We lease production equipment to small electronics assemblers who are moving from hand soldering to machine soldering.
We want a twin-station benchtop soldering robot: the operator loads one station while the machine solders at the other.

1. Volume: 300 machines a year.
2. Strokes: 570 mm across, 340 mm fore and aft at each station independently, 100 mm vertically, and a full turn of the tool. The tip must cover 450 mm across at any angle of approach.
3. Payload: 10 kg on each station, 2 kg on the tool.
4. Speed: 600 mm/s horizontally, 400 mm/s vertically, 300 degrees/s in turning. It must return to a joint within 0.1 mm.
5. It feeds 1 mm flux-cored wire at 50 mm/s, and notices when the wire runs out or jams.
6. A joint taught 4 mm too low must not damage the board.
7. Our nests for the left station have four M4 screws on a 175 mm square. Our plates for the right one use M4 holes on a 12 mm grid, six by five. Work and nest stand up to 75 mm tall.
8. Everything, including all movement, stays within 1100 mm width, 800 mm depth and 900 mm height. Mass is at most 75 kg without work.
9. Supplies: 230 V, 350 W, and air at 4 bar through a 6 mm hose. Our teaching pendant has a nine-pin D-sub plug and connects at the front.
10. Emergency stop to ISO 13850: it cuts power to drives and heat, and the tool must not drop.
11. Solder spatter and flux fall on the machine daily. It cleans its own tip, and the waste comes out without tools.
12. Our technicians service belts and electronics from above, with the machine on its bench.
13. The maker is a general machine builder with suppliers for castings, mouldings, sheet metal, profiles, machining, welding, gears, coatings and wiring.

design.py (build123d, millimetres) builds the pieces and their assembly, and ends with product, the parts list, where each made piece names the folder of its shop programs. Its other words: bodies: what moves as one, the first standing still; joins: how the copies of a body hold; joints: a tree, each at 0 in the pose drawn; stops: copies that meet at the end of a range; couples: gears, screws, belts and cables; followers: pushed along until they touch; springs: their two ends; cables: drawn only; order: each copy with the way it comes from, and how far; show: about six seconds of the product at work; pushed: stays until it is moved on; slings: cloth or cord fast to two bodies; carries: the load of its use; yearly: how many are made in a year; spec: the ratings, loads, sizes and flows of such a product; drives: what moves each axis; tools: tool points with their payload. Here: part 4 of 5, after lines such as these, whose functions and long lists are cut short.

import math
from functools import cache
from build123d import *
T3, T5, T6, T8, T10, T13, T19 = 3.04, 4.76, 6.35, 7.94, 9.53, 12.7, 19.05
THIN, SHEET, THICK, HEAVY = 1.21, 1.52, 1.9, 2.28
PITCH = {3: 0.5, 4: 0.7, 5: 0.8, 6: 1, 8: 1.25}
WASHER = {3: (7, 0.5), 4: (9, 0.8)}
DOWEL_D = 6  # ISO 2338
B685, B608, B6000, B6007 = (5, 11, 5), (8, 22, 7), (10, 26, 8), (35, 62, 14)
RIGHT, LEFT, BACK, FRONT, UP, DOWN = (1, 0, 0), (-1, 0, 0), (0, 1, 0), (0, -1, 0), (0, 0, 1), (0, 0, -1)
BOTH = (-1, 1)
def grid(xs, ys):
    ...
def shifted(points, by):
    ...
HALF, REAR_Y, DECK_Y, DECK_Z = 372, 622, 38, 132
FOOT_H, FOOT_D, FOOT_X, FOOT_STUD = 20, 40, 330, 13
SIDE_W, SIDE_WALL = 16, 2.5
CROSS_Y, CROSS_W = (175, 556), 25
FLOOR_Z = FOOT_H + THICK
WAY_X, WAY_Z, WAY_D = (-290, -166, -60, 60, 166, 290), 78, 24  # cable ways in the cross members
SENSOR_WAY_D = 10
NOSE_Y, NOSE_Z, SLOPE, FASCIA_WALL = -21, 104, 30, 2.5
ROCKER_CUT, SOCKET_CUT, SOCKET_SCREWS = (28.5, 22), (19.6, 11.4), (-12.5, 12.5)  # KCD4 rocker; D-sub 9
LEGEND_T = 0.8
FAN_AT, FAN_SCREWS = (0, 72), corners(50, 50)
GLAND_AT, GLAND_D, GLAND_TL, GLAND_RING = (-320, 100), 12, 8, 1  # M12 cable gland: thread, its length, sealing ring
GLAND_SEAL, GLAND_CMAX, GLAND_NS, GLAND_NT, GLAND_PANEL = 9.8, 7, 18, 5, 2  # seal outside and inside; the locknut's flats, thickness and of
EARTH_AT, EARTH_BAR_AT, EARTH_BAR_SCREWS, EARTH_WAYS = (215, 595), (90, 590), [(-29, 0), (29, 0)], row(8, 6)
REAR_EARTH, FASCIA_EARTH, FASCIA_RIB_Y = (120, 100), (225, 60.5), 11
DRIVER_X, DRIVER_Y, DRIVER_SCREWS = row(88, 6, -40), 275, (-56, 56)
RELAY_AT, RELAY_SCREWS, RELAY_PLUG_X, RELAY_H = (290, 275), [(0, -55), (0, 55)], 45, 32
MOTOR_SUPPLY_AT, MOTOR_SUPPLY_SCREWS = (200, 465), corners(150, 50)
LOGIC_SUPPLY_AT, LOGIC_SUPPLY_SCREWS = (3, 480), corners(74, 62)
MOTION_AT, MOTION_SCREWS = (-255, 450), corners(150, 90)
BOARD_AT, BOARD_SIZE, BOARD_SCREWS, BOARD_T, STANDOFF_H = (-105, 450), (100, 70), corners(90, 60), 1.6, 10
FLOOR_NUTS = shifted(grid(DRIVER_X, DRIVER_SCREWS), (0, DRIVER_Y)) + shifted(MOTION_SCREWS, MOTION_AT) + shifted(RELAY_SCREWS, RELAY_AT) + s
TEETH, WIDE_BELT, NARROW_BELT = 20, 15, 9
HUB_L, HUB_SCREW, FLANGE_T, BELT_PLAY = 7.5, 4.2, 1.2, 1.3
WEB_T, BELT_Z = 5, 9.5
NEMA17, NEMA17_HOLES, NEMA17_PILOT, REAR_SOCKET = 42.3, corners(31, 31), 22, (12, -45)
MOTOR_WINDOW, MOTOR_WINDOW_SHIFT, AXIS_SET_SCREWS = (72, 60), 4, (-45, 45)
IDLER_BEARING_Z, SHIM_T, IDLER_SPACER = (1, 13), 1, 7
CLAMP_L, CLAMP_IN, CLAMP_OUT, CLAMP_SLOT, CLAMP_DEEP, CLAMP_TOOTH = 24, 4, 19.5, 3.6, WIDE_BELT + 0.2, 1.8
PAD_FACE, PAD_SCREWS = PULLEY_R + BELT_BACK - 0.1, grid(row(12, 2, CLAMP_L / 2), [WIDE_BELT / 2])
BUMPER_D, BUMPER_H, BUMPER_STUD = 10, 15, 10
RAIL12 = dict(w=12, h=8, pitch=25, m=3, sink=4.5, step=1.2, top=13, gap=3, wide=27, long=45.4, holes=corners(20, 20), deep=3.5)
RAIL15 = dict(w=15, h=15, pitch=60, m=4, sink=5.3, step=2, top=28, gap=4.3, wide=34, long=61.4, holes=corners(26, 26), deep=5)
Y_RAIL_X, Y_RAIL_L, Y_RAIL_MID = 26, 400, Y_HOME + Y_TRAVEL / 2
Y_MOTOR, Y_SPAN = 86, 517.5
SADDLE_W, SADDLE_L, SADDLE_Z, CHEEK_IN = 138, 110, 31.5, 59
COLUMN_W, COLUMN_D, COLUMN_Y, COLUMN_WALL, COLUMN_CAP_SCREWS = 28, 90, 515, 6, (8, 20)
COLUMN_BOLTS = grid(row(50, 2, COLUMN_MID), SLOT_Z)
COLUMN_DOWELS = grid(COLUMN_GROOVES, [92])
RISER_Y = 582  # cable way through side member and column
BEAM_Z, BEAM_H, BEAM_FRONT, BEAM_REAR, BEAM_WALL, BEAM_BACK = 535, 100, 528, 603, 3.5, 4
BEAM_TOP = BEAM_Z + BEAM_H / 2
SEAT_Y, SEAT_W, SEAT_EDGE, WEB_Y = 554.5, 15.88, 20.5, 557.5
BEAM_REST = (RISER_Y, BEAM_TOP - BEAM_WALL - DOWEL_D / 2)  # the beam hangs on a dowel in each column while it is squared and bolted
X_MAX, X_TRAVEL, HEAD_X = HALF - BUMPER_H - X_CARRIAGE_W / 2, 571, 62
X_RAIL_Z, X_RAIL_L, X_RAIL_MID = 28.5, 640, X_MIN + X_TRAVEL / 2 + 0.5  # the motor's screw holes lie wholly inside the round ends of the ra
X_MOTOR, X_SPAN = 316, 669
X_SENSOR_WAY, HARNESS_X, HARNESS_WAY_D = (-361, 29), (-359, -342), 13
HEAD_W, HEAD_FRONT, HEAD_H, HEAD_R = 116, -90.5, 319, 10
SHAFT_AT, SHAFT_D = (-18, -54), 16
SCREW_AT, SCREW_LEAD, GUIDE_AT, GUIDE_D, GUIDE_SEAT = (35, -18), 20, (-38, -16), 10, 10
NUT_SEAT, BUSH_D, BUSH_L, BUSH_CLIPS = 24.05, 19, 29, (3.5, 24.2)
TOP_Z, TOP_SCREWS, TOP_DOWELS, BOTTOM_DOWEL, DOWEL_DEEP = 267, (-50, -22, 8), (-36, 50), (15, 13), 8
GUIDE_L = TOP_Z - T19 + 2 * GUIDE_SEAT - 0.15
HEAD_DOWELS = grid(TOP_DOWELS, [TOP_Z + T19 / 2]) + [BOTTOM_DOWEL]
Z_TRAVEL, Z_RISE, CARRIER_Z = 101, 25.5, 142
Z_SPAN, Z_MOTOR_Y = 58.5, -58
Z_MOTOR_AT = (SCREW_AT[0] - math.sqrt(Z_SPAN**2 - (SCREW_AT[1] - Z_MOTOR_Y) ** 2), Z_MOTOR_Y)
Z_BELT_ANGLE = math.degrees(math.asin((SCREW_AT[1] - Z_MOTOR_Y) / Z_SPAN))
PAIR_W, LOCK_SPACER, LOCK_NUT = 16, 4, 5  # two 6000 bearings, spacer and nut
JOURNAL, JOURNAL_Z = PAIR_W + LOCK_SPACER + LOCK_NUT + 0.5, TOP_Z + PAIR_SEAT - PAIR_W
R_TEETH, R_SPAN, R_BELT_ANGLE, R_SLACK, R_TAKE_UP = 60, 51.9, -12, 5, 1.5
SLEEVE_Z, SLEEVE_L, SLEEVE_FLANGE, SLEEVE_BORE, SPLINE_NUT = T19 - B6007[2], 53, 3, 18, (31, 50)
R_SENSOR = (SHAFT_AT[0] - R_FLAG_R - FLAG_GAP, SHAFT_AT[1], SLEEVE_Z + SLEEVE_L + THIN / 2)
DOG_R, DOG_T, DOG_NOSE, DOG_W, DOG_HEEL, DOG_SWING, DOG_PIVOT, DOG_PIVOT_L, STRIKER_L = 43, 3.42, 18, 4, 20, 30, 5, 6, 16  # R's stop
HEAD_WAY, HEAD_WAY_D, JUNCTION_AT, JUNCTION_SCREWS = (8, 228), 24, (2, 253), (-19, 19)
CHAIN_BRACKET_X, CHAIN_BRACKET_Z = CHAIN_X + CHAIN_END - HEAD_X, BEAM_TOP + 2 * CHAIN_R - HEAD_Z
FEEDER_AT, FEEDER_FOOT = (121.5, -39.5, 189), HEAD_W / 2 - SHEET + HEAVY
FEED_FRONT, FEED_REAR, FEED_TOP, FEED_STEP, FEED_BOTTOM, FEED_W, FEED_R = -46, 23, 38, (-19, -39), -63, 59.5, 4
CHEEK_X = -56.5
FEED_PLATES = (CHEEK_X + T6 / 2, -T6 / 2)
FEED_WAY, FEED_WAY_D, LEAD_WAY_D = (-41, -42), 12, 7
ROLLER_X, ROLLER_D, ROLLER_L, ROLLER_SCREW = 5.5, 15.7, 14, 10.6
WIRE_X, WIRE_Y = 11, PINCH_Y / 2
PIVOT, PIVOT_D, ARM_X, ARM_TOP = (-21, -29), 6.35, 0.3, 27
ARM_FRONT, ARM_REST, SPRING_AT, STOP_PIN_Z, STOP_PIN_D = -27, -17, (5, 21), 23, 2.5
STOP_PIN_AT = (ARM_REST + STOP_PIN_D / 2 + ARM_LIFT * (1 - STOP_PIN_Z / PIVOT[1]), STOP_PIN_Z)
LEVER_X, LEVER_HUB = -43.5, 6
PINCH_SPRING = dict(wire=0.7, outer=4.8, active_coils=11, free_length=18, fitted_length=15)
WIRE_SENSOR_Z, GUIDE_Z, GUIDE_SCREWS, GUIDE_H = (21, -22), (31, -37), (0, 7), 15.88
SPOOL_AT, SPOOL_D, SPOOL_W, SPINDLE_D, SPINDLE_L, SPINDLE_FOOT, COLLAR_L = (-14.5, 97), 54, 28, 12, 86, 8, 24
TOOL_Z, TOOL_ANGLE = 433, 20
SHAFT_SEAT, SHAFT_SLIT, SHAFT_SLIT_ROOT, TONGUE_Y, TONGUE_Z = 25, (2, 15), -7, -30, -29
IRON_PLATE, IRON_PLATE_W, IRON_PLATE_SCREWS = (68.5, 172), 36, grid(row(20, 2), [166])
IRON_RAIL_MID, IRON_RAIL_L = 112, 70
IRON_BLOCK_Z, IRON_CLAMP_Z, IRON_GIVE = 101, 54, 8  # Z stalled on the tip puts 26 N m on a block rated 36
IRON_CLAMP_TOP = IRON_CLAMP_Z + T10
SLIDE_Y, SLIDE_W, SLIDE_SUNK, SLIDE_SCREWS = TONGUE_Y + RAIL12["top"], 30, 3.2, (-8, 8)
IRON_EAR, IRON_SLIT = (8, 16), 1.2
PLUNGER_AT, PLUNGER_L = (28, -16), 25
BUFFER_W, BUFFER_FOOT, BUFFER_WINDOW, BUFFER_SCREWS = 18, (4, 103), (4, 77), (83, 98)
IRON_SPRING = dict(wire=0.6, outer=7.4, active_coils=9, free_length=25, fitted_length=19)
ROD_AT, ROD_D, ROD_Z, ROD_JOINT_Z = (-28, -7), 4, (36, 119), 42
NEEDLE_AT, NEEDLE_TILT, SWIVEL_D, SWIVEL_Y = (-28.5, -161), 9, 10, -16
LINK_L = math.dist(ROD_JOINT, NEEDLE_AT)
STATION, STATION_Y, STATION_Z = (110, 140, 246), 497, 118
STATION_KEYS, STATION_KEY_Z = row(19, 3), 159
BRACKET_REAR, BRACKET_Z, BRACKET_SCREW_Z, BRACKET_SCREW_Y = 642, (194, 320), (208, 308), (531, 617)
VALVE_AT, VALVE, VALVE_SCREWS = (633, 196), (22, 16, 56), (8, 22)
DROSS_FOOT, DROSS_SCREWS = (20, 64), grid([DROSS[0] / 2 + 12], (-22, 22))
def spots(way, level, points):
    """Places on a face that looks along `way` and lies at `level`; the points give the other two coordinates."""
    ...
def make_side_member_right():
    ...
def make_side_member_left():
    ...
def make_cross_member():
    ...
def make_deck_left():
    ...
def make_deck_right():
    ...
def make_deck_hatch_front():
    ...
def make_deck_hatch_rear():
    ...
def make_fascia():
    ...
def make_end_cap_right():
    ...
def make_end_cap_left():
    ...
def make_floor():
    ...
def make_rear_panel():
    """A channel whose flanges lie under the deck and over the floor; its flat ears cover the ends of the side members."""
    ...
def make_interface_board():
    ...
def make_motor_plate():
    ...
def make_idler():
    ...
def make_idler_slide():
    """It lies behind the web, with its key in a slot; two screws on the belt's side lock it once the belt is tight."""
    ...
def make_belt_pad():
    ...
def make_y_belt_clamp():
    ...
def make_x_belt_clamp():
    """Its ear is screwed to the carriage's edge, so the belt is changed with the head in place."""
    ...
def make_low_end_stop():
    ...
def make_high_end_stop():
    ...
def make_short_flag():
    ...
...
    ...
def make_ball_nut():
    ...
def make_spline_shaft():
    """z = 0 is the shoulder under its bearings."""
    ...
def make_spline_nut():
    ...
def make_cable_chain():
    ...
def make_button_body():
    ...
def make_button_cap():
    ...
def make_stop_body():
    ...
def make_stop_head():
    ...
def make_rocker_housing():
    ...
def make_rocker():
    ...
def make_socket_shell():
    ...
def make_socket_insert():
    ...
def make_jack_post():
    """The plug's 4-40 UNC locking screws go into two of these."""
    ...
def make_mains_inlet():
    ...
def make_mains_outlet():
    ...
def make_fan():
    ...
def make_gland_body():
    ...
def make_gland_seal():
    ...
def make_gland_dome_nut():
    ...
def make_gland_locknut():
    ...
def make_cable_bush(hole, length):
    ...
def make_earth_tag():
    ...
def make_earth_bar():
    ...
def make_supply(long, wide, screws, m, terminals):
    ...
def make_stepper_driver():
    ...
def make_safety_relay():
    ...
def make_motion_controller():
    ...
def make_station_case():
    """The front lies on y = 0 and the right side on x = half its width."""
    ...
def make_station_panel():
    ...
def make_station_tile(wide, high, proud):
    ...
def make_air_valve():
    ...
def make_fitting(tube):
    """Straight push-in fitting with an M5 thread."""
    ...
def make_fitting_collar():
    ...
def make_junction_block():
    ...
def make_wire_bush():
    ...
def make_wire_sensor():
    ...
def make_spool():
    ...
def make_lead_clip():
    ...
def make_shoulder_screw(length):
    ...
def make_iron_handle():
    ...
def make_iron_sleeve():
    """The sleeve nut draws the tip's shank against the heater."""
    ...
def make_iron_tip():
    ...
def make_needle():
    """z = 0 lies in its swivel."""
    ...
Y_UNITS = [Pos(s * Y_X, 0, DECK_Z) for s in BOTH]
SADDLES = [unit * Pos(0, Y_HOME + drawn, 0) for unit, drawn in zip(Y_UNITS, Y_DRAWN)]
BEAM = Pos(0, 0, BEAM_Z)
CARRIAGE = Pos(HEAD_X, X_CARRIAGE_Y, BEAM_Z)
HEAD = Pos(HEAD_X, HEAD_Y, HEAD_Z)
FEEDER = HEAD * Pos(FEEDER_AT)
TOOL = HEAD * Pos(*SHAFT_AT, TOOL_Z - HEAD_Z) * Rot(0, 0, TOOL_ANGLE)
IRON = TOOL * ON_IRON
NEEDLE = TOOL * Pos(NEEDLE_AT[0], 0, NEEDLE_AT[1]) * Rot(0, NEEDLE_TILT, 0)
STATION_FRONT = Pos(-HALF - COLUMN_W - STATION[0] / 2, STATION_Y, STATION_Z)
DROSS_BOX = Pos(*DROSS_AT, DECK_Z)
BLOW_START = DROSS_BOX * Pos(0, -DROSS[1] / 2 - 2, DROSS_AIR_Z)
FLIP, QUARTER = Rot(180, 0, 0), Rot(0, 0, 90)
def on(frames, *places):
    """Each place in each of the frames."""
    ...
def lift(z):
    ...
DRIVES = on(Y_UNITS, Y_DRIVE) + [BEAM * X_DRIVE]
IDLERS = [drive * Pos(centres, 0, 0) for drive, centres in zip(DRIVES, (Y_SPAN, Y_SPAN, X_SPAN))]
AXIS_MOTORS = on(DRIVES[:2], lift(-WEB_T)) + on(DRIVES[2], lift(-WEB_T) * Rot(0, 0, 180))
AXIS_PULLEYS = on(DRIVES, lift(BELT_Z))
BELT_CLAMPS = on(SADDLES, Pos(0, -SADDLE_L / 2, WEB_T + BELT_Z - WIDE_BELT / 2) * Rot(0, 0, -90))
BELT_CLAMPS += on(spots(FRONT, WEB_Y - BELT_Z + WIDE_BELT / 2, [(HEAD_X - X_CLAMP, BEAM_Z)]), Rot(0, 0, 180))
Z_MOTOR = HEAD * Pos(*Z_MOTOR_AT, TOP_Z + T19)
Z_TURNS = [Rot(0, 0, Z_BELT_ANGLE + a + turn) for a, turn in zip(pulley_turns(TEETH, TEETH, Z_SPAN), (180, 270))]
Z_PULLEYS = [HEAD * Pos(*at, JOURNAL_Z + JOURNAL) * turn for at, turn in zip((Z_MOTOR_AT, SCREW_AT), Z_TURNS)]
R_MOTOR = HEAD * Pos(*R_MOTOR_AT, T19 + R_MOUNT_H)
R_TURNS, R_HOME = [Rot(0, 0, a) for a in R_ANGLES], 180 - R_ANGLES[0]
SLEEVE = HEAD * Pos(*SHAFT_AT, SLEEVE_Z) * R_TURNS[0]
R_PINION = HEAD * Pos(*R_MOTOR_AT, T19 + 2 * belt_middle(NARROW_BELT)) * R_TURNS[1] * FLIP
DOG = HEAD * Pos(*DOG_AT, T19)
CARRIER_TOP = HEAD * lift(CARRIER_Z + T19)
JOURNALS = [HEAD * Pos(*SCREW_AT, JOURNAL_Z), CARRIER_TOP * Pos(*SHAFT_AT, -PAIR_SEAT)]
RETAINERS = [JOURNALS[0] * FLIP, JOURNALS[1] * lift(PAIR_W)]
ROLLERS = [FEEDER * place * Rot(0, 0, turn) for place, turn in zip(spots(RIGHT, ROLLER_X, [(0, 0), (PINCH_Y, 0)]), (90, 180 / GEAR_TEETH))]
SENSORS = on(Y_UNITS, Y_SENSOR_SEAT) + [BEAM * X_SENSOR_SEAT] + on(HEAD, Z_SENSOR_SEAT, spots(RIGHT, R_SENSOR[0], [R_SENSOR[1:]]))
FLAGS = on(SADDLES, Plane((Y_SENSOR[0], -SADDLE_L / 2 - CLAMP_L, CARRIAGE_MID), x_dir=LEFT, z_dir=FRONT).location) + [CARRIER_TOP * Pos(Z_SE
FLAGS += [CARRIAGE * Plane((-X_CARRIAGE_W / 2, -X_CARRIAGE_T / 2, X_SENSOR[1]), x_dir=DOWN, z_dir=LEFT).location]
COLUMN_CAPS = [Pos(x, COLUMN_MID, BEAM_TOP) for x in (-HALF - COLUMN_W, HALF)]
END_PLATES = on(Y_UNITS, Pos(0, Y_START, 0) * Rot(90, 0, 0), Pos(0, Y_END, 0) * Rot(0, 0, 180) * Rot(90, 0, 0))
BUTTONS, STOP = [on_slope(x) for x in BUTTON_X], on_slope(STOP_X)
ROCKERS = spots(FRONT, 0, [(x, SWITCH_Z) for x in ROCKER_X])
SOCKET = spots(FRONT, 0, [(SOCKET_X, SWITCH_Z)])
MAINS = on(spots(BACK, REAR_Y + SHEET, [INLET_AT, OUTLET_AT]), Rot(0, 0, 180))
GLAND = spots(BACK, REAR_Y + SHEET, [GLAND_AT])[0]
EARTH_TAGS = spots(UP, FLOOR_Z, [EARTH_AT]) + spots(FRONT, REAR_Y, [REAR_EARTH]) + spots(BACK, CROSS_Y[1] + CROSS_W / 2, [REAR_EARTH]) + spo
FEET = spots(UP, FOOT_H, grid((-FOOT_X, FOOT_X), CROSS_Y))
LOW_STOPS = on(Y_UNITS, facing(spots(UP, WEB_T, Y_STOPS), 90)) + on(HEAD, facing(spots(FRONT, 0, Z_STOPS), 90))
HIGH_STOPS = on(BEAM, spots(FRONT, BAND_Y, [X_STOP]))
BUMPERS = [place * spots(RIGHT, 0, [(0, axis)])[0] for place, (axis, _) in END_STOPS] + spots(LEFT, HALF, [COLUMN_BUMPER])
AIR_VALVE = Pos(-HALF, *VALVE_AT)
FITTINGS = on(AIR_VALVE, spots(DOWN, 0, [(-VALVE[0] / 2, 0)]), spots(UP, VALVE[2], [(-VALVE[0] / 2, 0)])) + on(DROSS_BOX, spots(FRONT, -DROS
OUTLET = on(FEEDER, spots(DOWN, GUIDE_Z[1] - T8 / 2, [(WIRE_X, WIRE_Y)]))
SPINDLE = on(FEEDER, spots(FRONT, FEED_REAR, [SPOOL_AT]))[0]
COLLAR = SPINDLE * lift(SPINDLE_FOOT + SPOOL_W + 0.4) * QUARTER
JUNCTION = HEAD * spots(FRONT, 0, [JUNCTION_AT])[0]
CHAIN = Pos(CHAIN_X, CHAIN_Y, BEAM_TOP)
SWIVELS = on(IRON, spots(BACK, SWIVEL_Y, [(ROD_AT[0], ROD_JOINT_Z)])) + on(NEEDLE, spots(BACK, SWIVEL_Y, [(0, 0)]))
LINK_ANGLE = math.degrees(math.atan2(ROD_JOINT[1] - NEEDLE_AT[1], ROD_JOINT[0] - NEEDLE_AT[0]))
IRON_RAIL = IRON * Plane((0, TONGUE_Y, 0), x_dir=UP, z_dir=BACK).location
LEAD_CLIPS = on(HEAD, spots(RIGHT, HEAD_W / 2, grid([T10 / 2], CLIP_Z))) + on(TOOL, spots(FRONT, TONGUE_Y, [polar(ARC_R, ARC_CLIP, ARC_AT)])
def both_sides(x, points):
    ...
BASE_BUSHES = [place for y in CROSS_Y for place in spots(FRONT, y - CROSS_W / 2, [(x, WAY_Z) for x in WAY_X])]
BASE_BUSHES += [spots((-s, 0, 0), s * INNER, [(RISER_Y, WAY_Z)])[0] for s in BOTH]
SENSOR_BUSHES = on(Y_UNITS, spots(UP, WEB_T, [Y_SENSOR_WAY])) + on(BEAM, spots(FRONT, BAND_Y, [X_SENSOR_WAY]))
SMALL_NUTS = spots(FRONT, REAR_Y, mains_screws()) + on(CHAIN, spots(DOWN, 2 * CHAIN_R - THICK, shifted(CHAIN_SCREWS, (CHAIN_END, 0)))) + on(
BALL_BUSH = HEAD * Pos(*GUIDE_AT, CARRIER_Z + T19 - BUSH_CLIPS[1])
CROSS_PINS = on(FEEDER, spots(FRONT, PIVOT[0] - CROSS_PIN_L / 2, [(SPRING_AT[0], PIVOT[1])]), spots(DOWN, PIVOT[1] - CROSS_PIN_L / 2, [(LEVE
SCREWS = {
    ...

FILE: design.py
    "Iron clamp screw": ("ISO4762 M3x16", on(IRON, spots(RIGHT, IRON_EAR[0], [(IRON_EAR[1], IRON_CLAMP_Z + T10 / 2)]))),
    "Buffer screw": ("ISO4762 M3x10", on(IRON, spots(RIGHT, IRON_PLATE_W / 2 + BUFFER_FOOT[0], [(TONGUE_Y - T8 / 2, z) for z in BUFFER_SCREWS]))),
    "Rod set screw": ("ISO4026 M3x4", on(IRON, spots(LEFT, ROD_AT[0] - ROD_D / 2 - 4, [(ROD_AT[1], z) for z in (IRON_CLAMP_Z + T10 / 2, ROD_JOINT_Z)]))),
    "Link screw": ("ISO7380 M3x6", on(SWIVELS, lift(-T3) * FLIP)),
    "Needle screw": ("ISO4762 M3x5", on(NEEDLE, spots(LEFT, -ROD_D / 2 - 5, [(0, 0)]))),
    "Bracket screw": ("ISO7380 M4x10", spots(RIGHT, T3 - HALF, [(BRACKET_SCREW_Y[0], z) for z in BRACKET_SCREW_Z])),
    "Station screw": ("ISO7380 M4x40", spots(RIGHT, T3 - HALF, [(BRACKET_SCREW_Y[1], z) for z in BRACKET_SCREW_Z])),
    "Valve screw": ("ISO4762 M3x25", on(AIR_VALVE, spots(LEFT, -VALVE[0], [(0, z) for z in VALVE_SCREWS]))),
    "Dross box screw": ("ISO7380 M4x8", on(DROSS_BOX, spots(UP, HEAVY, DROSS_SCREWS))),
}


def screws(name):
    standard, places = SCREWS[name]
    return copies(make_screw(standard), places)


def copies(piece, places):
    return [place * piece for place in places]


if __name__ == "__main__":
    assembly = Compound(children=[
        Pos(-HALF, 0, 0) * make_side_member_left(),  # Side member left-1
        Pos(HALF, 0, 0) * make_side_member_right(),  # Side member right-1
        *copies(make_cross_member(), [Pos(0, y, 0) for y in CROSS_Y]),  # Cross member
        lift(DECK_Z - T6) * make_deck_left(),  # Deck left-1
        lift(DECK_Z - T6) * make_deck_right(),  # Deck right-1
        lift(DECK_Z - T6) * make_deck_hatch_front(),  # Deck hatch front-1
        lift(DECK_Z - T6) * make_deck_hatch_rear(),  # Deck hatch rear-1
        *copies(make_pin(DOWEL_D, 20), on(Y_UNITS, spots(DOWN, WEB_T - 0.5, grid([0], CROSS_Y)))),  # Bed dowel
        Pos(0, 0, 0) * make_fascia(),  # Fascia-1
        Pos(-HALF, 0, 0) * make_end_cap_left(),  # End cap left-1
        Pos(HALF, 0, 0) * make_end_cap_right(),  # End cap right-1
        lift(FOOT_H) * make_floor(),  # Floor-1
        Pos(0, REAR_Y, 0) * make_rear_panel(),  # Rear panel-1
        *copies(make_foot(), FEET),  # Foot
        *copies(make_stud(FOOT_D, 2, 8, FOOT_STUD), on(FEET, FLIP)),  # Foot stud
        *copies(make_slot_nut(), both_sides(HALF - SIDE_WALL, COLUMN_BOLTS)),  # Slot nut
        *copies(make_button_body(), BUTTONS),  # Button body
        *copies(make_button_cap(), BUTTONS),  # Button cap
        *copies(make_nut(19, 22, 3), on(BUTTONS, lift(-FASCIA_WALL - 3))),  # Button nut
        STOP * make_ring(16.3, 40, LEGEND_T),  # Stop legend-1
        STOP * lift(LEGEND_T) * make_stop_body(),  # Stop body-1
        STOP * lift(LEGEND_T) * make_stop_head(),  # Stop head-1
        STOP * lift(-FASCIA_WALL - 4) * make_nut(16, 19, 4),  # Stop nut-1
        *copies(make_rocker_housing(), ROCKERS),  # Rocker housing
        ROCKERS[0] * make_rocker(),  # Green rocker-1
        ROCKERS[1] * make_rocker(),  # Red rocker-1
        SOCKET[0] * make_socket_shell(),  # Pendant socket-1
        SOCKET[0] * make_socket_insert(),  # Pendant socket insert-1
        *copies(make_jack_post(), on(SOCKET, spots(UP, 1, grid(SOCKET_SCREWS, [0])))),  # Jack post
        *copies(make_nut(3, 5.5, 2.4), on(on(SOCKET, spots(DOWN, -FASCIA_WALL, grid(SOCKET_SCREWS, [0]))), QUARTER)),  # Socket nut
        MAINS[0] * make_mains_inlet(),  # Mains inlet-1
        MAINS[1] * make_mains_outlet(),  # Mains outlet-1
        spots(FRONT, REAR_Y, [FAN_AT])[0] * make_fan(),  # Fan-1
        GLAND * make_gland_body(),  # Gland-1
        GLAND * make_gland_seal(),  # Gland seal-1
        GLAND * make_gland_dome_nut(),  # Gland dome-1
        GLAND * lift(GLAND_PANEL - SHEET) * make_gland_locknut(),  # Gland nut-1
        *copies(make_clinch_nut(3), SMALL_NUTS),  # Small clinch nut
        *copies(make_clinch_nut(4), spots(DOWN, FOOT_H, FLOOR_NUTS) + spots(BACK, REAR_Y + SHEET, [REAR_EARTH])),  # Clinch nut
        *copies(make_cable_bush(WAY_D, CROSS_W), BASE_BUSHES),  # Base grommet
        *copies(make_cable_bush(SENSOR_WAY_D, 12), SENSOR_BUSHES),  # Sensor grommet
        *copies(make_cable_bush(HARNESS_WAY_D, 4), spots(UP, BEAM_TOP, [(x, RISER_Y) for x in HARNESS_X])),  # Beam grommet
        HEAD * spots(BACK, T10, [HEAD_WAY])[0] * make_cable_bush(HEAD_WAY_D, 10),  # Head grommet-1
        *copies(make_earth_tag(), EARTH_TAGS),  # Earth tag
        *copies(make_ring(4.3, 8, 0.5), on(EARTH_TAGS, lift(0.8))),  # Earth washer
        Pos(*EARTH_BAR_AT, FLOOR_Z) * make_earth_bar(),  # Earth bar-1
        Pos(*MOTOR_SUPPLY_AT, FLOOR_Z) * Rot(0, 0, 180) * make_supply(215, 115, MOTOR_SUPPLY_SCREWS, 4, 9),  # Motor supply-1
        Pos(*LOGIC_SUPPLY_AT, FLOOR_Z) * make_supply(99, 82, LOGIC_SUPPLY_SCREWS, 3, 5),  # Logic supply-1
        *copies(make_stepper_driver(), [Pos(x, DRIVER_Y, FLOOR_Z) for x in DRIVER_X]),  # Stepper driver
        Pos(*MOTION_AT, FLOOR_Z) * make_motion_controller(),  # Motion controller-1
        Pos(*RELAY_AT, FLOOR_Z) * make_safety_relay(),  # Safety relay-1
        *copies(make_ring(3, 4.2, STANDOFF_H), spots(UP, FOOT_H, shifted(BOARD_SCREWS, BOARD_AT))),  # Standoff
        Pos(*BOARD_AT, FOOT_H + STANDOFF_H) * make_interface_board(),  # Interface board-1
        *copies(make_y_bed(), Y_UNITS),  # Y bed
        *copies(make_y_cover(), Y_UNITS),  # Y cover
        *copies(make_y_end_plate(), END_PLATES),  # Y end plate
        *copies(make_rail(RAIL12, Y_RAIL_L), on(Y_UNITS, [Pos(s * Y_RAIL_X, Y_RAIL_MID, WEB_T) * QUARTER for s in BOTH])),  # Y rail
        *copies(make_rail_block(RAIL12), on(SADDLES, [Pos(s * Y_RAIL_X, 0, WEB_T) * QUARTER for s in BOTH])),  # Y block
        *copies(make_y_carriage(), SADDLES),  # Y carriage
        *copies(make_y_belt_clamp(), BELT_CLAMPS[:2]),  # Y belt clamp
        *copies(make_belt_pad(), on(BELT_CLAMPS, spots(BACK, PAD_FACE, [(CLAMP_L / 2, WIDE_BELT / 2)]))),  # Belt pad
        *copies(make_saddle_plate(), on(SADDLES, lift(SADDLE_Z))),  # Saddle plate
        SADDLES[0] * lift(SADDLE_Z + T6) * make_table(),  # Table-1
        *copies(make_belt(TEETH, TEETH, Y_SPAN, WIDE_BELT), on(DRIVES[:2], lift(BELT_Z))),  # Y belt
        DRIVES[2] * lift(BELT_Z) * make_belt(TEETH, TEETH, X_SPAN, WIDE_BELT),  # X belt-1
        *copies(make_motor_57(56), AXIS_MOTORS),  # Axis motor
        *copies(make_motor_shaft(8, 21), on(DRIVES, lift(-WEB_T) * Rot(0, 0, AXIS_SET_SCREWS[0]))),  # Axis motor shaft
        Z_MOTOR * make_motor_plate(),  # Motor plate-1
        *copies(make_axis_pulley(), AXIS_PULLEYS),  # Axis pulley
        *copies(make_idler_slide(), IDLERS),  # Idler slide
        *copies(make_idler(), on(IDLERS, lift(BELT_Z))),  # Idler
        *copies(make_inner_ring(*B685), on(IDLERS, [lift(z) for z in IDLER_BEARING_Z])),  # Idler bearing inner
        *copies(make_outer_ring(*B685), on(IDLERS, [lift(z) for z in IDLER_BEARING_Z])),  # Idler bearing outer
        *copies(make_ring(5.1, 7, IDLER_SPACER), on(IDLERS, lift(BELT_Z - IDLER_SPACER / 2))),  # Idler spacer
        *copies(make_ring(5.1, 7, SHIM_T), on(IDLERS, lift(0), lift(2 * BELT_Z - SHIM_T))),  # Idler shim
        *copies(make_low_end_stop(), LOW_STOPS),  # Low end stop
        HIGH_STOPS[0] * make_high_end_stop(),  # High end stop-1
        *copies(make_bumper(), BUMPERS),  # Bumper
        *copies(make_stud(BUMPER_D, 1.5, 4, BUMPER_STUD), BUMPERS),  # Bumper stud
        *copies(make_home_sensor(), SENSORS),  # Home sensor
        *copies(make_short_flag(), FLAGS[:3]),  # Short flag
        FLAGS[3] * make_long_flag(),  # Long flag-1
        Pos(-HALF, 0, 0) * make_column_left(),  # Column left-1
        Pos(HALF, 0, 0) * make_column_right(),  # Column right-1
        *copies(make_pin(DOWEL_D, 12), both_sides(HALF - COLUMN_WALL, COLUMN_DOWELS + [BEAM_REST])),  # Column dowel
        *copies(make_column_cap(), COLUMN_CAPS),  # Column cap
        BEAM * make_beam(),  # Beam-1
        BEAM * make_beam_cover(),  # Beam cover-1
        Pos(X_MOTOR, BEAM_REAR, BEAM_Z) * make_motor_hood(),  # Motor hood-1
        *copies(make_rail(RAIL15, X_RAIL_L), on(BEAM, spots(FRONT, SEAT_Y, [(X_RAIL_MID, s * X_RAIL_Z) for s in BOTH]))),  # X rail
        *copies(make_rail_block(RAIL15), on(BEAM, spots(FRONT, SEAT_Y, [(HEAD_X, s * X_RAIL_Z) for s in BOTH]))),  # X block
        CARRIAGE * make_x_carriage(),  # X carriage-1
        BELT_CLAMPS[2] * make_x_belt_clamp(),  # X belt clamp-1
        CHAIN * make_cable_chain(),  # Cable chain-1
        HEAD * Pos(CHAIN_BRACKET_X, T10, CHAIN_BRACKET_Z) * make_chain_bracket(),  # Chain bracket-1
        HEAD * make_back_plate(),  # Back plate-1
        *copies(make_pin(DOWEL_D, 16), on(HEAD, spots(FRONT, T10, HEAD_DOWELS))),  # Head dowel
        HEAD * make_bottom_plate(),  # Bottom plate-1
        HEAD * lift(TOP_Z) * make_top_plate(),  # Top plate-1
        HEAD * make_head_cover(),  # Head cover-1
        HEAD * lift(HEAD_H - T5) * make_head_lid(),  # Head lid-1
        *copies(make_lead_clip(), LEAD_CLIPS),  # Lead clip
        LEAD_CLIPS[2] * lift(-T6) * FLIP * make_nut(4, 7, 3.2),  # Arc clip nut-1
        JUNCTION * make_junction_block(),  # Junction block-1
        Z_MOTOR * QUARTER * make_motor_57(86),  # Z motor-1
        Z_MOTOR * Z_TURNS[0] * make_motor_shaft(8, 21),  # Z motor shaft-1
        *copies(make_pulley(TEETH, NARROW_BELT, 8, 16, (3, [0])), Z_PULLEYS),  # Z pulley
        HEAD * Pos(*Z_MOTOR_AT, JOURNAL_Z + JOURNAL + belt_middle(NARROW_BELT)) * Rot(0, 0, Z_BELT_ANGLE) * make_belt(TEETH, TEETH, Z_SPAN, NARROW_BELT),  # Z belt-1
        HEAD * Pos(*SCREW_AT, T19) * Z_TURNS[1] * make_ball_screw(),  # Ball screw-1
        CARRIER_TOP * Pos(*SCREW_AT) * make_ball_nut(),  # Ball nut-1
        HEAD * Pos(*SCREW_AT, T19 - 7) * make_inner_ring(*B608),  # Floating bearing inner-1
        HEAD * Pos(*SCREW_AT, T19 - 7) * make_outer_ring(*B608),  # Floating bearing outer-1
        *copies(make_inner_ring(*B6000), on(JOURNALS, lift(0), lift(PAIR_W / 2))),  # Fixed bearing inner
        *copies(make_outer_ring(*B6000), on(JOURNALS, lift(0), lift(PAIR_W / 2))),  # Fixed bearing outer
        *copies(make_ring(10.1, 14, LOCK_SPACER), on(JOURNALS, lift(PAIR_W))),  # Lock spacer
        *copies(make_nut(10, 16, LOCK_NUT), on(JOURNALS, lift(PAIR_W + LOCK_SPACER))),  # Lock nut
        *copies(make_small_retainer(), RETAINERS),  # Small retainer
        HEAD * lift(CARRIER_Z) * make_nut_carrier(),  # Nut carrier-1
        HEAD * Pos(*GUIDE_AT, T19 - GUIDE_SEAT) * make_pin(GUIDE_D - 0.01, GUIDE_L),  # Guide shaft-1
        BALL_BUSH * make_ball_bush(),  # Ball bush-1
        *copies(make_circlip(), on(BALL_BUSH, lift(BUSH_CLIPS[0] + 0.1) * QUARTER, lift(BUSH_CLIPS[1]) * QUARTER)),  # Bush circlip
        HEAD * Pos(*SHAFT_AT, SLEEVE_Z) * make_inner_ring(*B6007),  # R bearing inner-1
        HEAD * Pos(*SHAFT_AT, SLEEVE_Z) * make_outer_ring(*B6007),  # R bearing outer-1
        HEAD * Pos(*SHAFT_AT, T19) * make_large_retainer(),  # Large retainer-1
        DOG * lift(THICK) * make_stop_dog(),  # Stop dog-1
        DOG * make_shoulder_screw(DOG_PIVOT_L),  # Dog pivot-1
        SLEEVE * make_spline_sleeve(),  # Spline sleeve-1
        HEAD * Pos(*SHAFT_AT, SLEEVE_Z - SLEEVE_FLANGE) * Rot(0, 0, TOOL_ANGLE) * make_spline_nut(),  # Spline nut-1
        JOURNALS[1] * Rot(0, 0, TOOL_ANGLE) * make_spline_shaft(),  # Spline shaft-1
        SLEEVE * lift(T19 - SLEEVE_Z) * make_pulley(R_TEETH, NARROW_BELT, 35.03, 43, (4, [0, 90])),  # R pulley-1
        SLEEVE * lift(SLEEVE_L) * make_r_flag(),  # R flag-1
        HEAD * Pos(R_SENSOR[0], 0, R_SENSOR[2]) * make_r_sensor_bracket(),  # R sensor bracket-1
        HEAD * Pos(*SHAFT_AT, T19 + belt_middle(NARROW_BELT)) * Rot(0, 0, R_BELT_ANGLE) * make_belt(R_TEETH, TEETH, R_SPAN, NARROW_BELT),  # R belt-1
        HEAD * lift(T19) * make_r_motor_post(),  # R motor post-1
        R_MOTOR * lift(-T6) * make_r_motor_mount(),  # R motor mount-1
        R_MOTOR * FLIP * make_motor_42(rear_socket=True),  # R motor-1
        R_MOTOR * R_TURNS[1] * FLIP * make_motor_shaft(5, 24),  # R motor shaft-1
        FEEDER * Plane((-T6, 0, 0), x_dir=DOWN, z_dir=RIGHT).location * make_motor_42(),  # Small motor-1
        ROLLERS[0] * lift(-ROLLER_X - T6) * make_motor_shaft(5, 24),  # Small motor shaft-1
        R_PINION * make_pulley(TEETH, NARROW_BELT, 5, 14, (3, [0])),  # R motor pulley-1
        FEEDER * make_feeder_bracket(),  # Feeder bracket-1
        HEAD * Pos(FEEDER_FOOT, T10 / 2, 0) * make_feeder_spacer(),  # Feeder spacer-1
        FEEDER * spots(BACK, FEED_REAR + T3, [FEED_WAY])[0] * make_cable_bush(FEED_WAY_D, 4),  # Feeder grommet-1
        *copies(make_cable_bush(LEAD_WAY_D, 4), on(FEEDER, spots(BACK, FEED_REAR + T3, [(GUIDE_H / 2, z) for z in WIRE_SENSOR_Z]))),  # Lead grommet
        FEEDER * make_feeder_body(),  # Feeder body-1
        FEEDER * Pos(FEED_PLATES[0], 0, 0) * make_feeder_cheek(),  # Feeder cheek-1
        FEEDER * make_feeder_cover(),  # Feeder cover-1
        FEEDER * make_feeder_skirt(),  # Feeder skirt-1
        *copies(make_feed_roller(), ROLLERS),  # Feed roller
        *copies(make_feed_gear(), ROLLERS),  # Feed gear
        FEEDER * make_pinch_arm(),  # Pinch arm-1
        ROLLERS[1] * lift(-0.2) * make_pinch_pin(),  # Pinch pin-1
        FEEDER * spots(RIGHT, 0, [PIVOT])[0] * make_lever_shaft(),  # Lever shaft-1
        FEEDER * spots(RIGHT, CHEEK_X - 0.85, [PIVOT])[0] * make_e_clip(),  # Lever clip-1
        FEEDER * Pos(LEVER_X, 0, 0) * make_release_lever(),  # Release lever-1
        *copies(make_cross_pin(), CROSS_PINS),  # Cross pin
        FEEDER * spots(RIGHT, -6, [STOP_PIN_AT])[0] * make_pin(STOP_PIN_D, 12),  # Arm stop pin-1
        FEEDER * make_pressure_block(),  # Pressure block-1
        FEEDER * spots(FRONT, ARM_FRONT + 3, [SPRING_AT])[0] * make_spring(PINCH_SPRING),  # Pinch spring-1
        *copies(make_guide_block(), on(FEEDER, [lift(z) for z in GUIDE_Z])),  # Guide block
        *copies(make_wire_sensor(), on(FEEDER, [lift(z) for z in WIRE_SENSOR_Z])),  # Wire sensor
        FEEDER * Pos(WIRE_X, WIRE_Y, GUIDE_Z[0] + T8 / 2) * make_wire_bush(),  # Wire bush-1
        OUTLET[0] * make_fitting(3),  # Tube fitting-1
        SPINDLE * make_spool_spindle(),  # Spool spindle-1
        SPINDLE * lift(SPINDLE_FOOT + 0.2) * make_spool(),  # Spool-1
        SPINDLE * lift(SPINDLE_FOOT + 5.2) * make_ring(24, SPOOL_D - 4, SPOOL_W - 10),  # Solder coil-1
        COLLAR * make_spool_collar(),  # Spool collar-1
        TOOL * make_shaft_clamp(),  # Shaft clamp-1
        TOOL * Pos(0, TONGUE_Y, 0) * make_arc_bracket(),  # Arc bracket-1
        IRON * Pos(0, TONGUE_Y, 0) * make_iron_plate(),  # Iron plate-1
        IRON_RAIL * Pos(IRON_RAIL_MID, 0, 0) * make_rail(RAIL12, IRON_RAIL_L),  # Iron rail-1
        IRON_RAIL * Pos(IRON_BLOCK_Z, 0, 0) * make_rail_block(RAIL12),  # Iron block-1
        IRON * Pos(0, SLIDE_Y, 0) * make_iron_slide(),  # Iron slide-1
        IRON * lift(IRON_CLAMP_Z) * make_iron_clamp(),  # Iron clamp-1
        IRON * make_buffer_block(),  # Buffer block-1
        IRON * Pos(*PLUNGER_AT, IRON_CLAMP_TOP) * make_shoulder_screw(PLUNGER_L),  # Shoulder screw-1
        IRON * Pos(*PLUNGER_AT, IRON_CLAMP_TOP) * make_spring(IRON_SPRING),  # Iron spring-1
        IRON * make_iron_handle(),  # Iron handle-1
        IRON * make_iron_sleeve(),  # Iron sleeve-1
        IRON * make_iron_tip(),  # Iron tip-1
        IRON * Pos(*ROD_AT, ROD_Z[0]) * make_needle_rod(),  # Needle rod-1
        SWIVELS[0] * make_rod_swivel(),  # Rod swivel-1
        SWIVELS[1] * make_needle_swivel(),  # Needle swivel-1
        TOOL * spots(FRONT, SWIVEL_Y, [NEEDLE_AT])[0] * Rot(0, 0, LINK_ANGLE) * Pos(LINK_L / 2, 0, 0) * make_needle_link(),  # Needle link-1
        NEEDLE * make_needle(),  # Needle-1
        Pos(-HALF, 0, 0) * make_station_bracket(),  # Station bracket-1

        *copies(make_ring(4.3, 10, COLUMN_W), spots(LEFT, -HALF, [(BRACKET_SCREW_Y[1], z) for z in BRACKET_SCREW_Z])),  # Station spacer
        STATION_FRONT * make_station_case(),  # Station case-1
        STATION_FRONT * make_station_panel(),  # Station panel-1
        STATION_FRONT * lift(191) * make_station_tile(64, 42, 0.6),  # Station display-1
        *copies(make_station_tile(14, 14, 2), on(STATION_FRONT, [Pos(x, 0, STATION_KEY_Z) for x in STATION_KEYS])),  # Station key
        STATION_FRONT * lift(95) * make_station_tile(20, 20, 4),  # Station switch-1
        AIR_VALVE * make_air_valve(),  # Air valve-1
        *copies(make_fitting(6), FITTINGS),  # Air fitting
        *copies(make_fitting_collar(), FITTINGS),  # Air fitting collar
        DROSS_BOX * make_dross_box_back(),  # Dross box back-1
        DROSS_BOX * make_dross_box_wall(),  # Dross box wall-1
        DROSS_BOX * make_dross_tray(),  # Dross tray-1
        BLOW_START * make_blow_pipe(),  # Blow pipe-1
        *screws("Cross member screw"),  # Cross member screw
        *screws("Deck screw"),  # Deck screw
        *screws("Hatch screw"),  # Hatch screw
        *screws("End cap screw"),  # End cap screw
        *screws("Floor screw"),  # Floor screw
        *screws("Rear panel screw"),  # Rear panel screw
        *screws("Fan screw"),  # Fan screw
        *screws("Inlet screw"),  # Inlet screw
        *screws("Driver screw"),  # Driver screw
        *screws("Controller screw"),  # Controller screw
        *screws("Relay screw"),  # Relay screw
        *screws("Motor supply screw"),  # Motor supply screw
        *screws("Logic supply screw"),  # Logic supply screw
        *screws("Board screw"),  # Board screw
        *screws("Earth screw"),  # Earth screw
        *screws("Earth bar screw"),  # Earth bar screw
        *screws("Bed screw"),  # Bed screw
        *screws("Y rail screw"),  # Y rail screw
        *screws("Y block screw"),  # Y block screw
        *screws("Y clamp screw"),  # Y clamp screw
        *screws("Pad screw"),  # Pad screw
        *screws("End plate screw"),  # End plate screw
        *screws("Y cover screw"),  # Y cover screw
        *screws("Table screw"),  # Table screw
        *screws("Saddle screw"),  # Saddle screw
        *screws("Motor screw"),  # Motor screw
        *screws("Tension screw"),  # Tension screw
        *screws("Pulley set screw"),  # Pulley set screw
        *screws("Idler screw"),  # Idler screw
        *screws("End stop screw"),  # End stop screw
        *screws("Sensor screw"),  # Sensor screw
        *screws("R sensor screw"),  # R sensor screw
        *screws("Flag screw"),  # Flag screw
        *screws("Column bolt"),  # Column bolt
        *screws("Beam bolt"),  # Beam bolt
        *screws("Column cap screw"),  # Column cap screw
        *screws("X rail screw"),  # X rail screw
        *screws("X block screw"),  # X block screw
        *screws("X clamp screw"),  # X clamp screw
        *screws("Beam cover screw"),  # Beam cover screw
        *screws("Hood screw"),  # Hood screw
        *screws("Chain screw"),  # Chain screw
        *screws("Chain bracket screw"),  # Chain bracket screw
        *screws("Back plate screw"),  # Back plate screw
        *screws("Bottom plate screw"),  # Bottom plate screw
        *screws("Top plate screw"),  # Top plate screw
        *screws("Guide set screw"),  # Guide set screw
        *screws("Retainer screw"),  # Retainer screw
        *screws("Ring screw"),  # Ring screw
        *screws("Ball nut screw"),  # Ball nut screw
        *screws("Sleeve set screw"),  # Sleeve set screw
        *screws("Striker screw"),  # Striker screw
        *screws("R motor screw"),  # R motor screw
        *screws("R mount screw"),  # R mount screw
        *screws("R bracket screw"),  # R bracket screw
        *screws("Junction screw"),  # Junction screw
        *screws("Lid screw"),  # Lid screw
        *screws("Head cover screw"),  # Head cover screw
        *screws("Clip screw"),  # Clip screw
        *screws("Arc clip screw"),  # Arc clip screw
        *screws("Feeder mount screw"),  # Feeder mount screw
        *screws("Feeder plate screw"),  # Feeder plate screw
        *screws("Feed motor screw"),  # Feed motor screw
        *screws("Feeder cover screw"),  # Feeder cover screw
        *screws("Guide screw"),  # Guide screw
        *screws("Pressure block screw"),  # Pressure block screw
        *screws("Pressure screw"),  # Pressure screw
        *screws("Roller set screw"),  # Roller set screw
        *screws("Pinch pin screw"),  # Pinch pin screw
        *screws("Spindle screw"),  # Spindle screw
        *screws("Collar set screw"),  # Collar set screw
        *screws("Shaft clamp screw"),  # Shaft clamp screw
        *screws("Shaft set screw"),  # Shaft set screw
        *screws("Arc screw"),  # Arc screw
        *screws("Iron rail screw"),  # Iron rail screw
        *screws("Iron block screw"),  # Iron block screw
        *screws("Iron slide screw"),  # Iron slide screw
        *screws("Iron clamp screw"),  # Iron clamp screw
        *screws("Buffer screw"),  # Buffer screw
        *screws("Rod set screw"),  # Rod set screw
        *screws("Link screw"),  # Link screw
        *screws("Needle screw"),  # Needle screw
        *screws("Bracket screw"),  # Bracket screw
        *screws("Station screw"),  # Station screw
        *screws("Valve screw"),  # Valve screw
        *screws("Dross box screw"),  # Dross box screw
    ])


# ---------------------------------------------------------------- product

ALU, EXTRUDED, BENDING, STEEL = "aluminium 6061-T6", "aluminium 6063-T6", "aluminium 5052-H32", "steel DC01"
SILVER, GREY, BLACK = "anodised aluminium", "#a2a4a6 paint", "black paint"


def made(material, finish, *names):
    return {name: {"folder": name.lower().replace(" ", "_"), "material": material, "finish": finish} for name in names}


def unit(bought, **parts):
    """A bought unit; each part is (material, finish, grams) and its threads, if it has any."""
    return {name.replace("_", " "): {"bought": bought, **dict(zip(("material", "finish", "grams", "threads"), facts))} for name, facts in parts.items()}


def at(place, x=0, y=0, z=0):
    return [round(v, 3) for v in (place * Pos(x, y, z)).position]


def way(place, direction=UP):
    return [round(v, 6) for v in (place * Pos(direction)).position - place.position]


def threads(places, d, depth, pitch=None, male=False):
    return [{"male": male, "d": d, "pitch": pitch or PITCH[d], "from": at(p), "to": at(p, z=-depth)} for p in places]


def belt(name, bought, grams):
    return {name: {"bought": bought, "material": "rubber", "finish": "black rubber", "grams": grams, "flexible": True}}


def guide(name, bought, size, grams):
    parts = {name + " rail": ("bearing steel", "ground steel", grams[0]), name + " block": ("bearing steel", "ground steel", grams[1], threads(spots(UP, size["top"], size["holes"]), size["m"], size["deep"]))}
    return unit("profile rail and carriage " + bought, **parts)


def screw(standard):
    m, length = map(int, standard.split(" M")[1].split("x"))
    if not standard.startswith("ISO10644"):
        return {"bought": standard, "finish": "stainless steel"}
    return {"bought": f"socket head screw with captive washer M{m} x {length}, ISO 10644, A2-70", "material": "stainless steel 304", "finish": "stainless steel",
            "grams": round(m * m * (length + 2.5 * m) / 180, 1), "threads": threads([lift(0)], m, length - WASHER[m][1], male=True)}


def hub_threads(bore, hub, m, angles):
    return threads([Rot(0, 0, a) * p for a in angles for p in spots(RIGHT, hub / 2, [(0, HUB_SCREW)])], m, (hub - bore) / 2)


PIECES = {
    **made(EXTRUDED, SILVER, "Side member left", "Side member right", "Cross member", "Fascia", "Y bed", "Y cover", "Y carriage", "Column left", "Column right", "Beam", "Beam cover"),
    **made(ALU, SILVER, "Deck left", "Deck right", "Deck hatch front", "Deck hatch rear", "Y end plate", "End cap left", "End cap right", "Saddle plate", "Table", "Motor plate", "Idler", "Idler slide", "Y belt clamp", "X belt clamp",
           "Low end stop", "High end stop", "X carriage", "Back plate", "Bottom plate", "Top plate",
           "Nut carrier", "R motor post", "R motor mount", "Feeder body", "Feeder cheek", "Pinch arm", "Release lever", "Pressure block", "Guide block", "Spool spindle", "Spool collar", "Shaft clamp",
           "Arc bracket", "Iron plate", "Iron slide", "Iron clamp", "Buffer block", "Rod swivel", "Needle swivel"),
    **made(BENDING, SILVER, "Column cap", "Feeder bracket", "Needle link", "Station bracket"),
    **made(ALU, GREY, "Head lid"),
    **made(STEEL, GREY, "Head cover", "Rear panel", "Motor hood"),
    **made(STEEL, BLACK, "Dross box back", "Dross box wall"),
    **made(STEEL, "zinc steel", "Short flag", "Long flag", "R flag", "R sensor bracket", "Chain bracket", "Small retainer", "Large retainer", "Stop dog", "Belt pad", "Feeder spacer"),
    **made("galvanised steel DX51D", "zinc steel", "Floor"),
    **made("stainless steel 304", "stainless steel", "Feeder cover", "Feeder skirt", "Dross tray", "Needle rod", "Pinch spring", "Iron spring"),
    **made("stainless steel 303", "stainless steel", "Lever shaft", "Pinch pin"),
    **made("steel C45", "blackened steel", "Spline sleeve"),
    **made("stainless steel 420", "ground steel", "Feed roller"),
    **made("brass C360", "brass", "Feed gear"),
    **made("copper", "copper", "Blow pipe"),
    **made("FR4", "green plastic", "Interface board"),
    **{name: screw(standard) for name, (standard, _) in SCREWS.items()},
    **{f"{name} bearing {ring}": {"bought": f"BEARING {size}"} for name, size in (("Idler", 685), ("Floating", 608), ("Fixed", 6000)) for ring in ("inner", "outer")},
    "Lock nut": {"bought": "ISO4035 M10x1"},
    "Socket nut": {"bought": "ISO4032 M3"},
    "Arc clip nut": {"bought": "ISO4032 M4"},
    "Bed dowel": {"bought": "ISO2338 6x20"},
    "Column dowel": {"bought": "ISO2338 6x12"},
    "Head dowel": {"bought": "ISO2338 6x16"},
    "Small clinch nut": {"bought": "CLINCH M3"},
    "Clinch nut": {"bought": "CLINCH M4"},
    "Bush circlip": {"bought": "shaft circlip DIN 471 19 x 1.2, groove 18 x 1.3", "material": "spring steel", "finish": "blackened steel", "grams": 1.2, "flexible": True},
    **unit("slotted spring pin ISO 8752 2 x 10, heavy duty, 2.82 kN", Cross_pin=("spring steel", "blackened steel", 0.15)),
    **unit("serrated lock washer DIN 6798 A 4.3", Earth_washer=("spring steel", "zinc steel", 0.14)),
    "Standoff": {"bought": "STANDOFF M3x10"},
    "Lever clip": {"bought": "DIN6799 4"},
    "Arm stop pin": {"bought": "ISO2338 2.5x12"},
    **unit("sealed deep groove ball bearing 6007, 35 x 62 x 14, reduced clearance C2", R_bearing_inner=("bearing steel", "ground steel", 50), R_bearing_outer=("bearing steel", "ground steel", 105)),
    **unit("steel spacer 5 x 7 x 7", Idler_spacer=("mild steel", "bright steel", 1)),
    **unit("shim ring 5 x 7 x 1", Idler_shim=("mild steel", "bright steel", 0.14)),
    **unit("steel spacer 10 x 14 x 4", Lock_spacer=("mild steel", "bright steel", 2.3)),
    **unit("aluminium spacer M4 x 28", Station_spacer=("aluminium", "aluminium", 4.8)),
    **unit("rubber foot with stud 40 x 20, M8 x 13, 75 kg", Foot=("rubber", "black rubber", 23), Foot_stud=("zinc steel", "zinc steel", 24, threads([lift(0)], 8, FOOT_STUD, male=True))),
    **unit("polyurethane bumper 90 Shore A with stud 10 x 15, M4 x 10", Bumper=("TPU", "black rubber", 1.3), Bumper_stud=("zinc steel", "zinc steel", 1.8, threads([lift(0)], 4, BUMPER_STUD, male=True))),
    **unit("sliding T-slot nut with sprung ball, slot 8, M6, steel", Slot_nut=("mild steel", "zinc steel", 14, threads([lift(1.2)], 6, 7.2))),
    **guide("Y", "miniature 12, long, 400 long, 3.72 kN", RAIL12, (260, 54)),
    **guide("X", "15, standard, 640 long, 11.4 kN", RAIL15, (930, 180)),
    **guide("Iron", "miniature 12, long, 70 long, 3.72 kN", RAIL12, (46, 54)),
    **unit("NEMA stepper motor 23, 56 x 56, D shaft 8, 1.2 N m, 2.8 A", Axis_motor=("laminated steel", BLACK, 690), Axis_motor_shaft=("stainless steel 303", "ground steel", 13)),
    **unit("NEMA stepper motor 23 with 24 V power-off brake, 56 x 86, D shaft 8, 1.2 N m, 2.8 A", Z_motor=("laminated steel", BLACK, 1000), Z_motor_shaft=("stainless steel 303", "ground steel", 13)),
    **unit("NEMA stepper motor 17, 42 x 40, D shaft 5, 0.42 N m, 1.7 A", Small_motor=("laminated steel", BLACK, 280, threads(spots(UP, 0, NEMA17_HOLES), 3, 4.5)), Small_motor_shaft=("stainless steel 303", "ground steel", 5.6)),
    **unit("NEMA stepper motor 17 with rear socket, 42 x 40, D shaft 5, 0.42 N m, 1.7 A", R_motor=("laminated steel", BLACK, 280, threads(spots(UP, 0, NEMA17_HOLES), 3, 4.5)), R_motor_shaft=("stainless steel 303", "ground steel", 5.6)),
    **unit("timing pulley HTD 3M without hub, 20 teeth, 15 mm belt, bore 8", Axis_pulley=("aluminium", "aluminium", 11, threads(axis_set_screws(8, 8), 3, 4))),
    **unit("timing pulley HTD 3M, 20 teeth, 9 mm belt, bore 8", Z_pulley=("aluminium", "aluminium", 10, hub_threads(8, 16, 3, [0]))),
    **unit("timing pulley HTD 3M, 20 teeth, 9 mm belt, bore 5", R_motor_pulley=("aluminium", "aluminium", 11, hub_threads(5, 14, 3, [0]))),
    **unit("timing pulley HTD 3M, 60 teeth, 9 mm belt, bore 35", R_pulley=("aluminium", "aluminium", 62, hub_threads(35, 43, 4, [0, 90]))),
    **belt("Y belt", "timing belt round-tooth 3 mm, 15 wide, endless, 1095 long, 365 teeth", 36),
    **belt("X belt", "timing belt round-tooth 3 mm, 15 wide, endless, 1398 long, 466 teeth", 46),
    **belt("Z belt", "timing belt round-tooth 3 mm, 9 wide, endless, 177 long, 59 teeth", 3.5),
    **belt("R belt", "timing belt round-tooth 3 mm, 9 wide, endless, 231 long, 77 teeth", 4.5),
    **unit(f"ball screw and nut 12 x 20, thread {JOURNAL_Z - T19:g} long, ends machined", Ball_screw=("bearing steel", "bright steel", 235, threads([lift(JOURNAL_Z - T19 + JOURNAL)], 10, 8, 1, True)), Ball_nut=("bearing steel", "grey steel", 137)),
    **unit("ball spline 16 with plain nut 31 x 50, end machined", Spline_shaft=("bearing steel", "chrome", 335, threads([lift(JOURNAL)], 10, 8, 1, True)), Spline_nut=("bearing steel", "ground steel", 165)),
    **unit(f"hardened ground shaft 10 h6 x {GUIDE_L:g}, length +0/-0.2", Guide_shaft=("bearing steel", "chrome", 165)),
    **unit("linear ball bush 10 x 19 x 29, precision class, 372 N", Ball_bush=("bearing steel", "ground steel", 30)),
    **unit("shoulder screw 5 x 25, M4, 12.9", Shoulder_screw=("alloy steel 12.9", "bright steel", 6.5, threads([lift(0)], 4, 8, male=True))),
    **unit("shoulder screw 5 x 6, M4, 12.9", Dog_pivot=("alloy steel 12.9", "blackened steel", 3.4, threads([lift(0)], 4, 8, male=True))),
    "Cable chain": {"bought": "cable drag chain 15 x 30, radius 38, 34 links with end brackets", "material": "PA6", "finish": "black plastic", "grams": 196, "flexible": True},
    "Lead clip": {"bought": "nylon P-clip 4 mm, 10 wide, M4", "material": "PA6", "finish": "white plastic", "grams": 0.5},
    **unit("slotted photo sensor 5 mm, 24 V, NPN", Home_sensor=("PC", "black plastic", 3)),
    **unit("double-deck spring terminal block, 2 x 8 ways, 3.5 pitch, 8 A", Junction_block=("PA6", "green plastic", 12)),
    **unit("optical solder wire sensor 2 mm, 24 V, NPN", Wire_sensor=("aluminium", "aluminium", 6)),
    **unit("metal push button switch, M19 barrel, 22 rim, momentary, 24 V 2 A", Button_body=("stainless steel 304", "chrome", 21.6, threads([lift(0)], 19, 16, 1, True)), Button_cap=("stainless steel 304", "stainless steel", 3.6),
           Button_nut=("brass", "nickel", 3.4, threads([lift(3)], 19, 3, 1))),
    **unit("emergency stop switch, M16 barrel, low 29 mm mushroom, twist release, 2 NC, 3 A", Stop_body=("PA6", "black plastic", 10, threads([lift(0)], 16, 9.5, 1, True)), Stop_head=("PA6", "red plastic", 6),
           Stop_nut=("PA6", "grey plastic", 0.6, threads([lift(4)], 16, 4, 1))),
    **unit("yellow legend disc 40 x 16", Stop_legend=("PVC", "yellow plastic", 1.1)),
    **unit("KCD4 lit rocker switch with broad rim, 2-pole, 16 A, 230 V", Rocker_housing=("PA6", "black plastic", 11.2), Green_rocker=("PC", "#12a05a plastic", 3.8), Red_rocker=("PC", "#c01020 plastic", 3.8)),
    **unit("D-sub socket, 9 pins, panel mount", Pendant_socket=("mild steel", "nickel", 5), Pendant_socket_insert=("PBT-GF30", "#2a6cc0 plastic", 1)),
    **unit("D-sub jack post, 4-40 UNC inside, M3 x 8 stud", Jack_post=("brass", "nickel", 1.1, threads([lift(0)], 3, 8, male=True))),
    **unit("IEC appliance inlet C14, 10 A, with 4 A fuse and filter, screwed", Mains_inlet=("PA6", "black plastic", 35)),
    **unit("IEC appliance outlet, sheet F, 10 A, screwed", Mains_outlet=("PA6", "black plastic", 16)),
    **unit("axial fan 60 x 60 x 25, 24 V 2 W, M4 inserts", Fan=("PBT-GF30", "black plastic", 64, threads(spots(DOWN, 0, FAN_SCREWS), 4, 12))),
    **unit("cable gland M12 x 1.5, cable 3.5 to 7 mm, nylon, IP68", Gland=("PA6", "black plastic", 2, threads([lift(GLAND_RING)], GLAND_D, GLAND_TL, 1.5, True)), Gland_seal=("rubber", "black rubber", 0.6),
           Gland_dome=("PA6", "black plastic", 1.3), Gland_nut=("PA6", "black plastic", 1, threads([lift(-GLAND_PANEL)], GLAND_D, GLAND_NT, 1.5))),
    **unit("rubber sleeve grommet 24 x 25", Base_grommet=("rubber", "black rubber", 1.8)),
    **unit("rubber sleeve grommet 24 x 10", Head_grommet=("rubber", "black rubber", 0.9)),
    **unit("rubber sleeve grommet 13 x 4", Beam_grommet=("rubber", "black rubber", 0.3)),
    **unit("rubber sleeve grommet 12 x 4", Feeder_grommet=("rubber", "black rubber", 0.2)),
    **unit("rubber sleeve grommet 7 x 4", Lead_grommet=("rubber", "black rubber", 0.1)),
    **unit("rubber sleeve grommet 10 x 12", Sensor_grommet=("rubber", "black rubber", 0.4)),
    **unit("ring terminal M4, 1.5 mm2", Earth_tag=("copper", "tin", 1)),
    **unit("brass earth bar, 6 ways, 68 x 9 x 6", Earth_bar=("brass", "brass", 28)),
    **unit("enclosed power supply 24 V 350 W, 14.6 A, 215 x 115 x 30", Motor_supply=("aluminium", "aluminium", 760, threads(spots(DOWN, 0, MOTOR_SUPPLY_SCREWS), 4, 4))),
    **unit("enclosed power supply 24 V 50 W, 2.2 A, 99 x 82 x 30", Logic_supply=("aluminium", "aluminium", 230, threads(spots(DOWN, 0, LOGIC_SUPPLY_SCREWS), 3, 2))),
    **unit("two-phase stepper driver, 20 to 50 V, 4.2 A, 118 x 75.5 x 34", Stepper_driver=("aluminium", BLACK, 280)),
    **unit("six-axis motion controller for soldering robots, 24 V, step and direction, RS422", Motion_controller=("mild steel", "dark grey paint", 450)),
    **unit("two-channel safety relay 24 V, monitored reset, 3 force-guided paths 230 V 8 A, 112 x 99 x 22.5", Safety_relay=("PA6", "yellow plastic", 220)),
    **unit("high-frequency soldering station 230 V 150 W, 50 to 500 C, with thermostat and thermal fuse",
           Station_case=("mild steel", "white paint", 3000, threads(spots(RIGHT, STATION[0] / 2, [(BRACKET_SCREW_Y[1] - STATION_Y, z - STATION_Z) for z in BRACKET_SCREW_Z]), 4, 11)),
           Station_panel=("acrylic", "black plastic", 64), Station_display=("glass", "#252c3a plastic", 4), Station_key=("ABS", "#4aa0e0 plastic", 0.4), Station_switch=("PC", "#a02018 plastic", 2)),
    **unit("robot soldering iron 150 W with sensor, sleeve nut and tip", Iron_handle=("aluminium", "aluminium", 80), Iron_sleeve=("stainless steel 304", "bronze", 12), Iron_tip=("copper", "blackened steel", 4)),
    **unit("solder feed needle for 1 mm wire, 4 mm shank, with tube socket", Needle=("stainless steel 304", "stainless steel", 12)),
    **unit("spool of flux-cored solder wire 1 mm, 150 g", Spool=("PP", "#10b428 plastic", 20), Solder_coil=("tin", "tin", 150)),
    **unit("wire guide nozzle M5, bore 1.6", Wire_bush=("brass", "nickel", 3, threads([lift(0)], 5, 7, male=True))),
    **unit("push-in fitting M5, 3 mm tube, straight", Tube_fitting=("brass", "nickel", 7, threads([lift(0)], 5, 4, male=True))),
    **unit("brass push-in fitting with broad collar, M5, 6 mm tube, 10 bar", Air_fitting=("brass", "brass", 10.8, threads([lift(0)], 5, 4, male=True)), Air_fitting_collar=("acetal (POM)", "#1838d8 plastic", 0.5)),
    **unit("solenoid valve 2/2, M5, 24 V 3 W, 7 bar", Air_valve=("aluminium", BLACK, 60, threads(spots(DOWN, 0, [(-VALVE[0] / 2, 0)]) + spots(UP, VALVE[2], [(-VALVE[0] / 2, 0)]), 5, 5))),
}


def n(name, *numbers):
    return [f"{name}-{k}" for k in numbers]


def first(*names):
    return [name + "-1" for name in names]


def share(name, k=1, of=1):
    """The k-th of so many equal shares of a kind of screw."""
    count = len(SCREWS[name][1]) // of
    return n(name, *range((k - 1) * count + 1, k * count + 1))


def every(*names):
    return [copy for name in names for copy in share(name)]


def two(name, k):
    return n(name, 2 * k - 1, 2 * k)


def saddle(k):
    return [*two("Y block", k), f"Y carriage-{k}", f"Y belt clamp-{k}", f"Saddle plate-{k}", f"Short flag-{k}", f"Belt pad-{k}", *share("Y block screw", k, 2), *two("Y clamp screw", k), *two("Pad screw", k)]


BELT_AXES = {1: "y1", 2: "y2", 3: "x"}
Z_TENSION_SCREWS = n("Tension screw", 7, 8, 9, 10)
BODIES = {
    "frame": ["Deck left-1"],
    "left table": saddle(1) + ["Table-1"] + every("Table screw"),
    "right table": saddle(2) + every("Saddle screw"),
    **{axis + " rotor": [f"Axis motor shaft-{k}", f"Axis pulley-{k}", *two("Pulley set screw", k)] for k, axis in BELT_AXES.items()},
    **{axis + " idler": [f"Idler-{k}", *two("Idler bearing outer", k)] for k, axis in BELT_AXES.items()},
    "head": first("X carriage", "X belt clamp", "Long flag", "Chain bracket", "Back plate", "Bottom plate", "Top plate", "Head cover", "Head lid", "Z motor", "Z belt", "Floating bearing outer", "Small retainer",
                  "Guide shaft", "R bearing outer", "Large retainer", "R sensor bracket", "R belt", "R motor post", "R motor mount", "Feeder bracket", "Feeder body", "Feeder cheek", "Feeder cover", "Feeder skirt",
                  "Junction block", "Head grommet", "Feeder grommet", "Arm stop pin", "Pressure block", "Pinch spring", "Wire bush", "Tube fitting", "Spool spindle", "Spool collar", "Motor plate", "R motor", "Small motor",
                  "Dog pivot", "Feeder spacer")
    + [copy for name in ("X block", "Lead clip", "Fixed bearing outer", "Guide block", "Wire sensor", "Lead grommet", "Retainer screw") for copy in two(name, 1)]
    + ["Belt pad-3", *two("Pad screw", 3), *share("Motor screw", 4, 4), *Z_TENSION_SCREWS, *n("Home sensor", 4, 5), *two("Sensor screw", 4), *two("Flag screw", 2), *two("Chain screw", 2), *n("Head dowel", 1, 2, 3)]
    + [*two("Low end stop", 3), *n("End stop screw", 9, 10, 11, 12), *two("Bumper", 3), *two("Bumper stud", 3), *n("Small clinch nut", 5, 6, 7, 8)]
    + every("X block screw", "X clamp screw", "Chain bracket screw", "Back plate screw", "Bottom plate screw", "Top plate screw", "Guide set screw", "Ring screw", "R motor screw", "R mount screw", "R bracket screw", "R sensor screw", "Junction screw", "Lid screw",
            "Head cover screw", "Clip screw", "Feeder mount screw", "Feeder plate screw", "Feed motor screw", "Feeder cover screw", "Guide screw", "Pressure block screw", "Pressure screw", "Spindle screw", "Collar set screw"),
    "z rotor": ["Z motor shaft-1", "Z pulley-1", "Pulley set screw-7"],
    "ball screw": first("Ball screw", "Floating bearing inner", "Lock spacer", "Lock nut") + ["Z pulley-2", "Pulley set screw-8", *two("Fixed bearing inner", 1)],
    "carrier": first("Nut carrier", "Ball nut", "Ball bush") + ["Small retainer-2", "Short flag-3", *two("Bush circlip", 1), *two("Fixed bearing outer", 2), *two("Retainer screw", 2), *two("Flag screw", 1)] + every("Ball nut screw"),
    "r rotor": ["R motor shaft-1", "R motor pulley-1", "Pulley set screw-9"],
    "sleeve": first("Spline sleeve", "Spline nut", "R bearing inner", "R pulley", "R flag") + two("Flag screw", 3) + every("Sleeve set screw", "Striker screw"),
    "stop dog": ["Stop dog-1"],
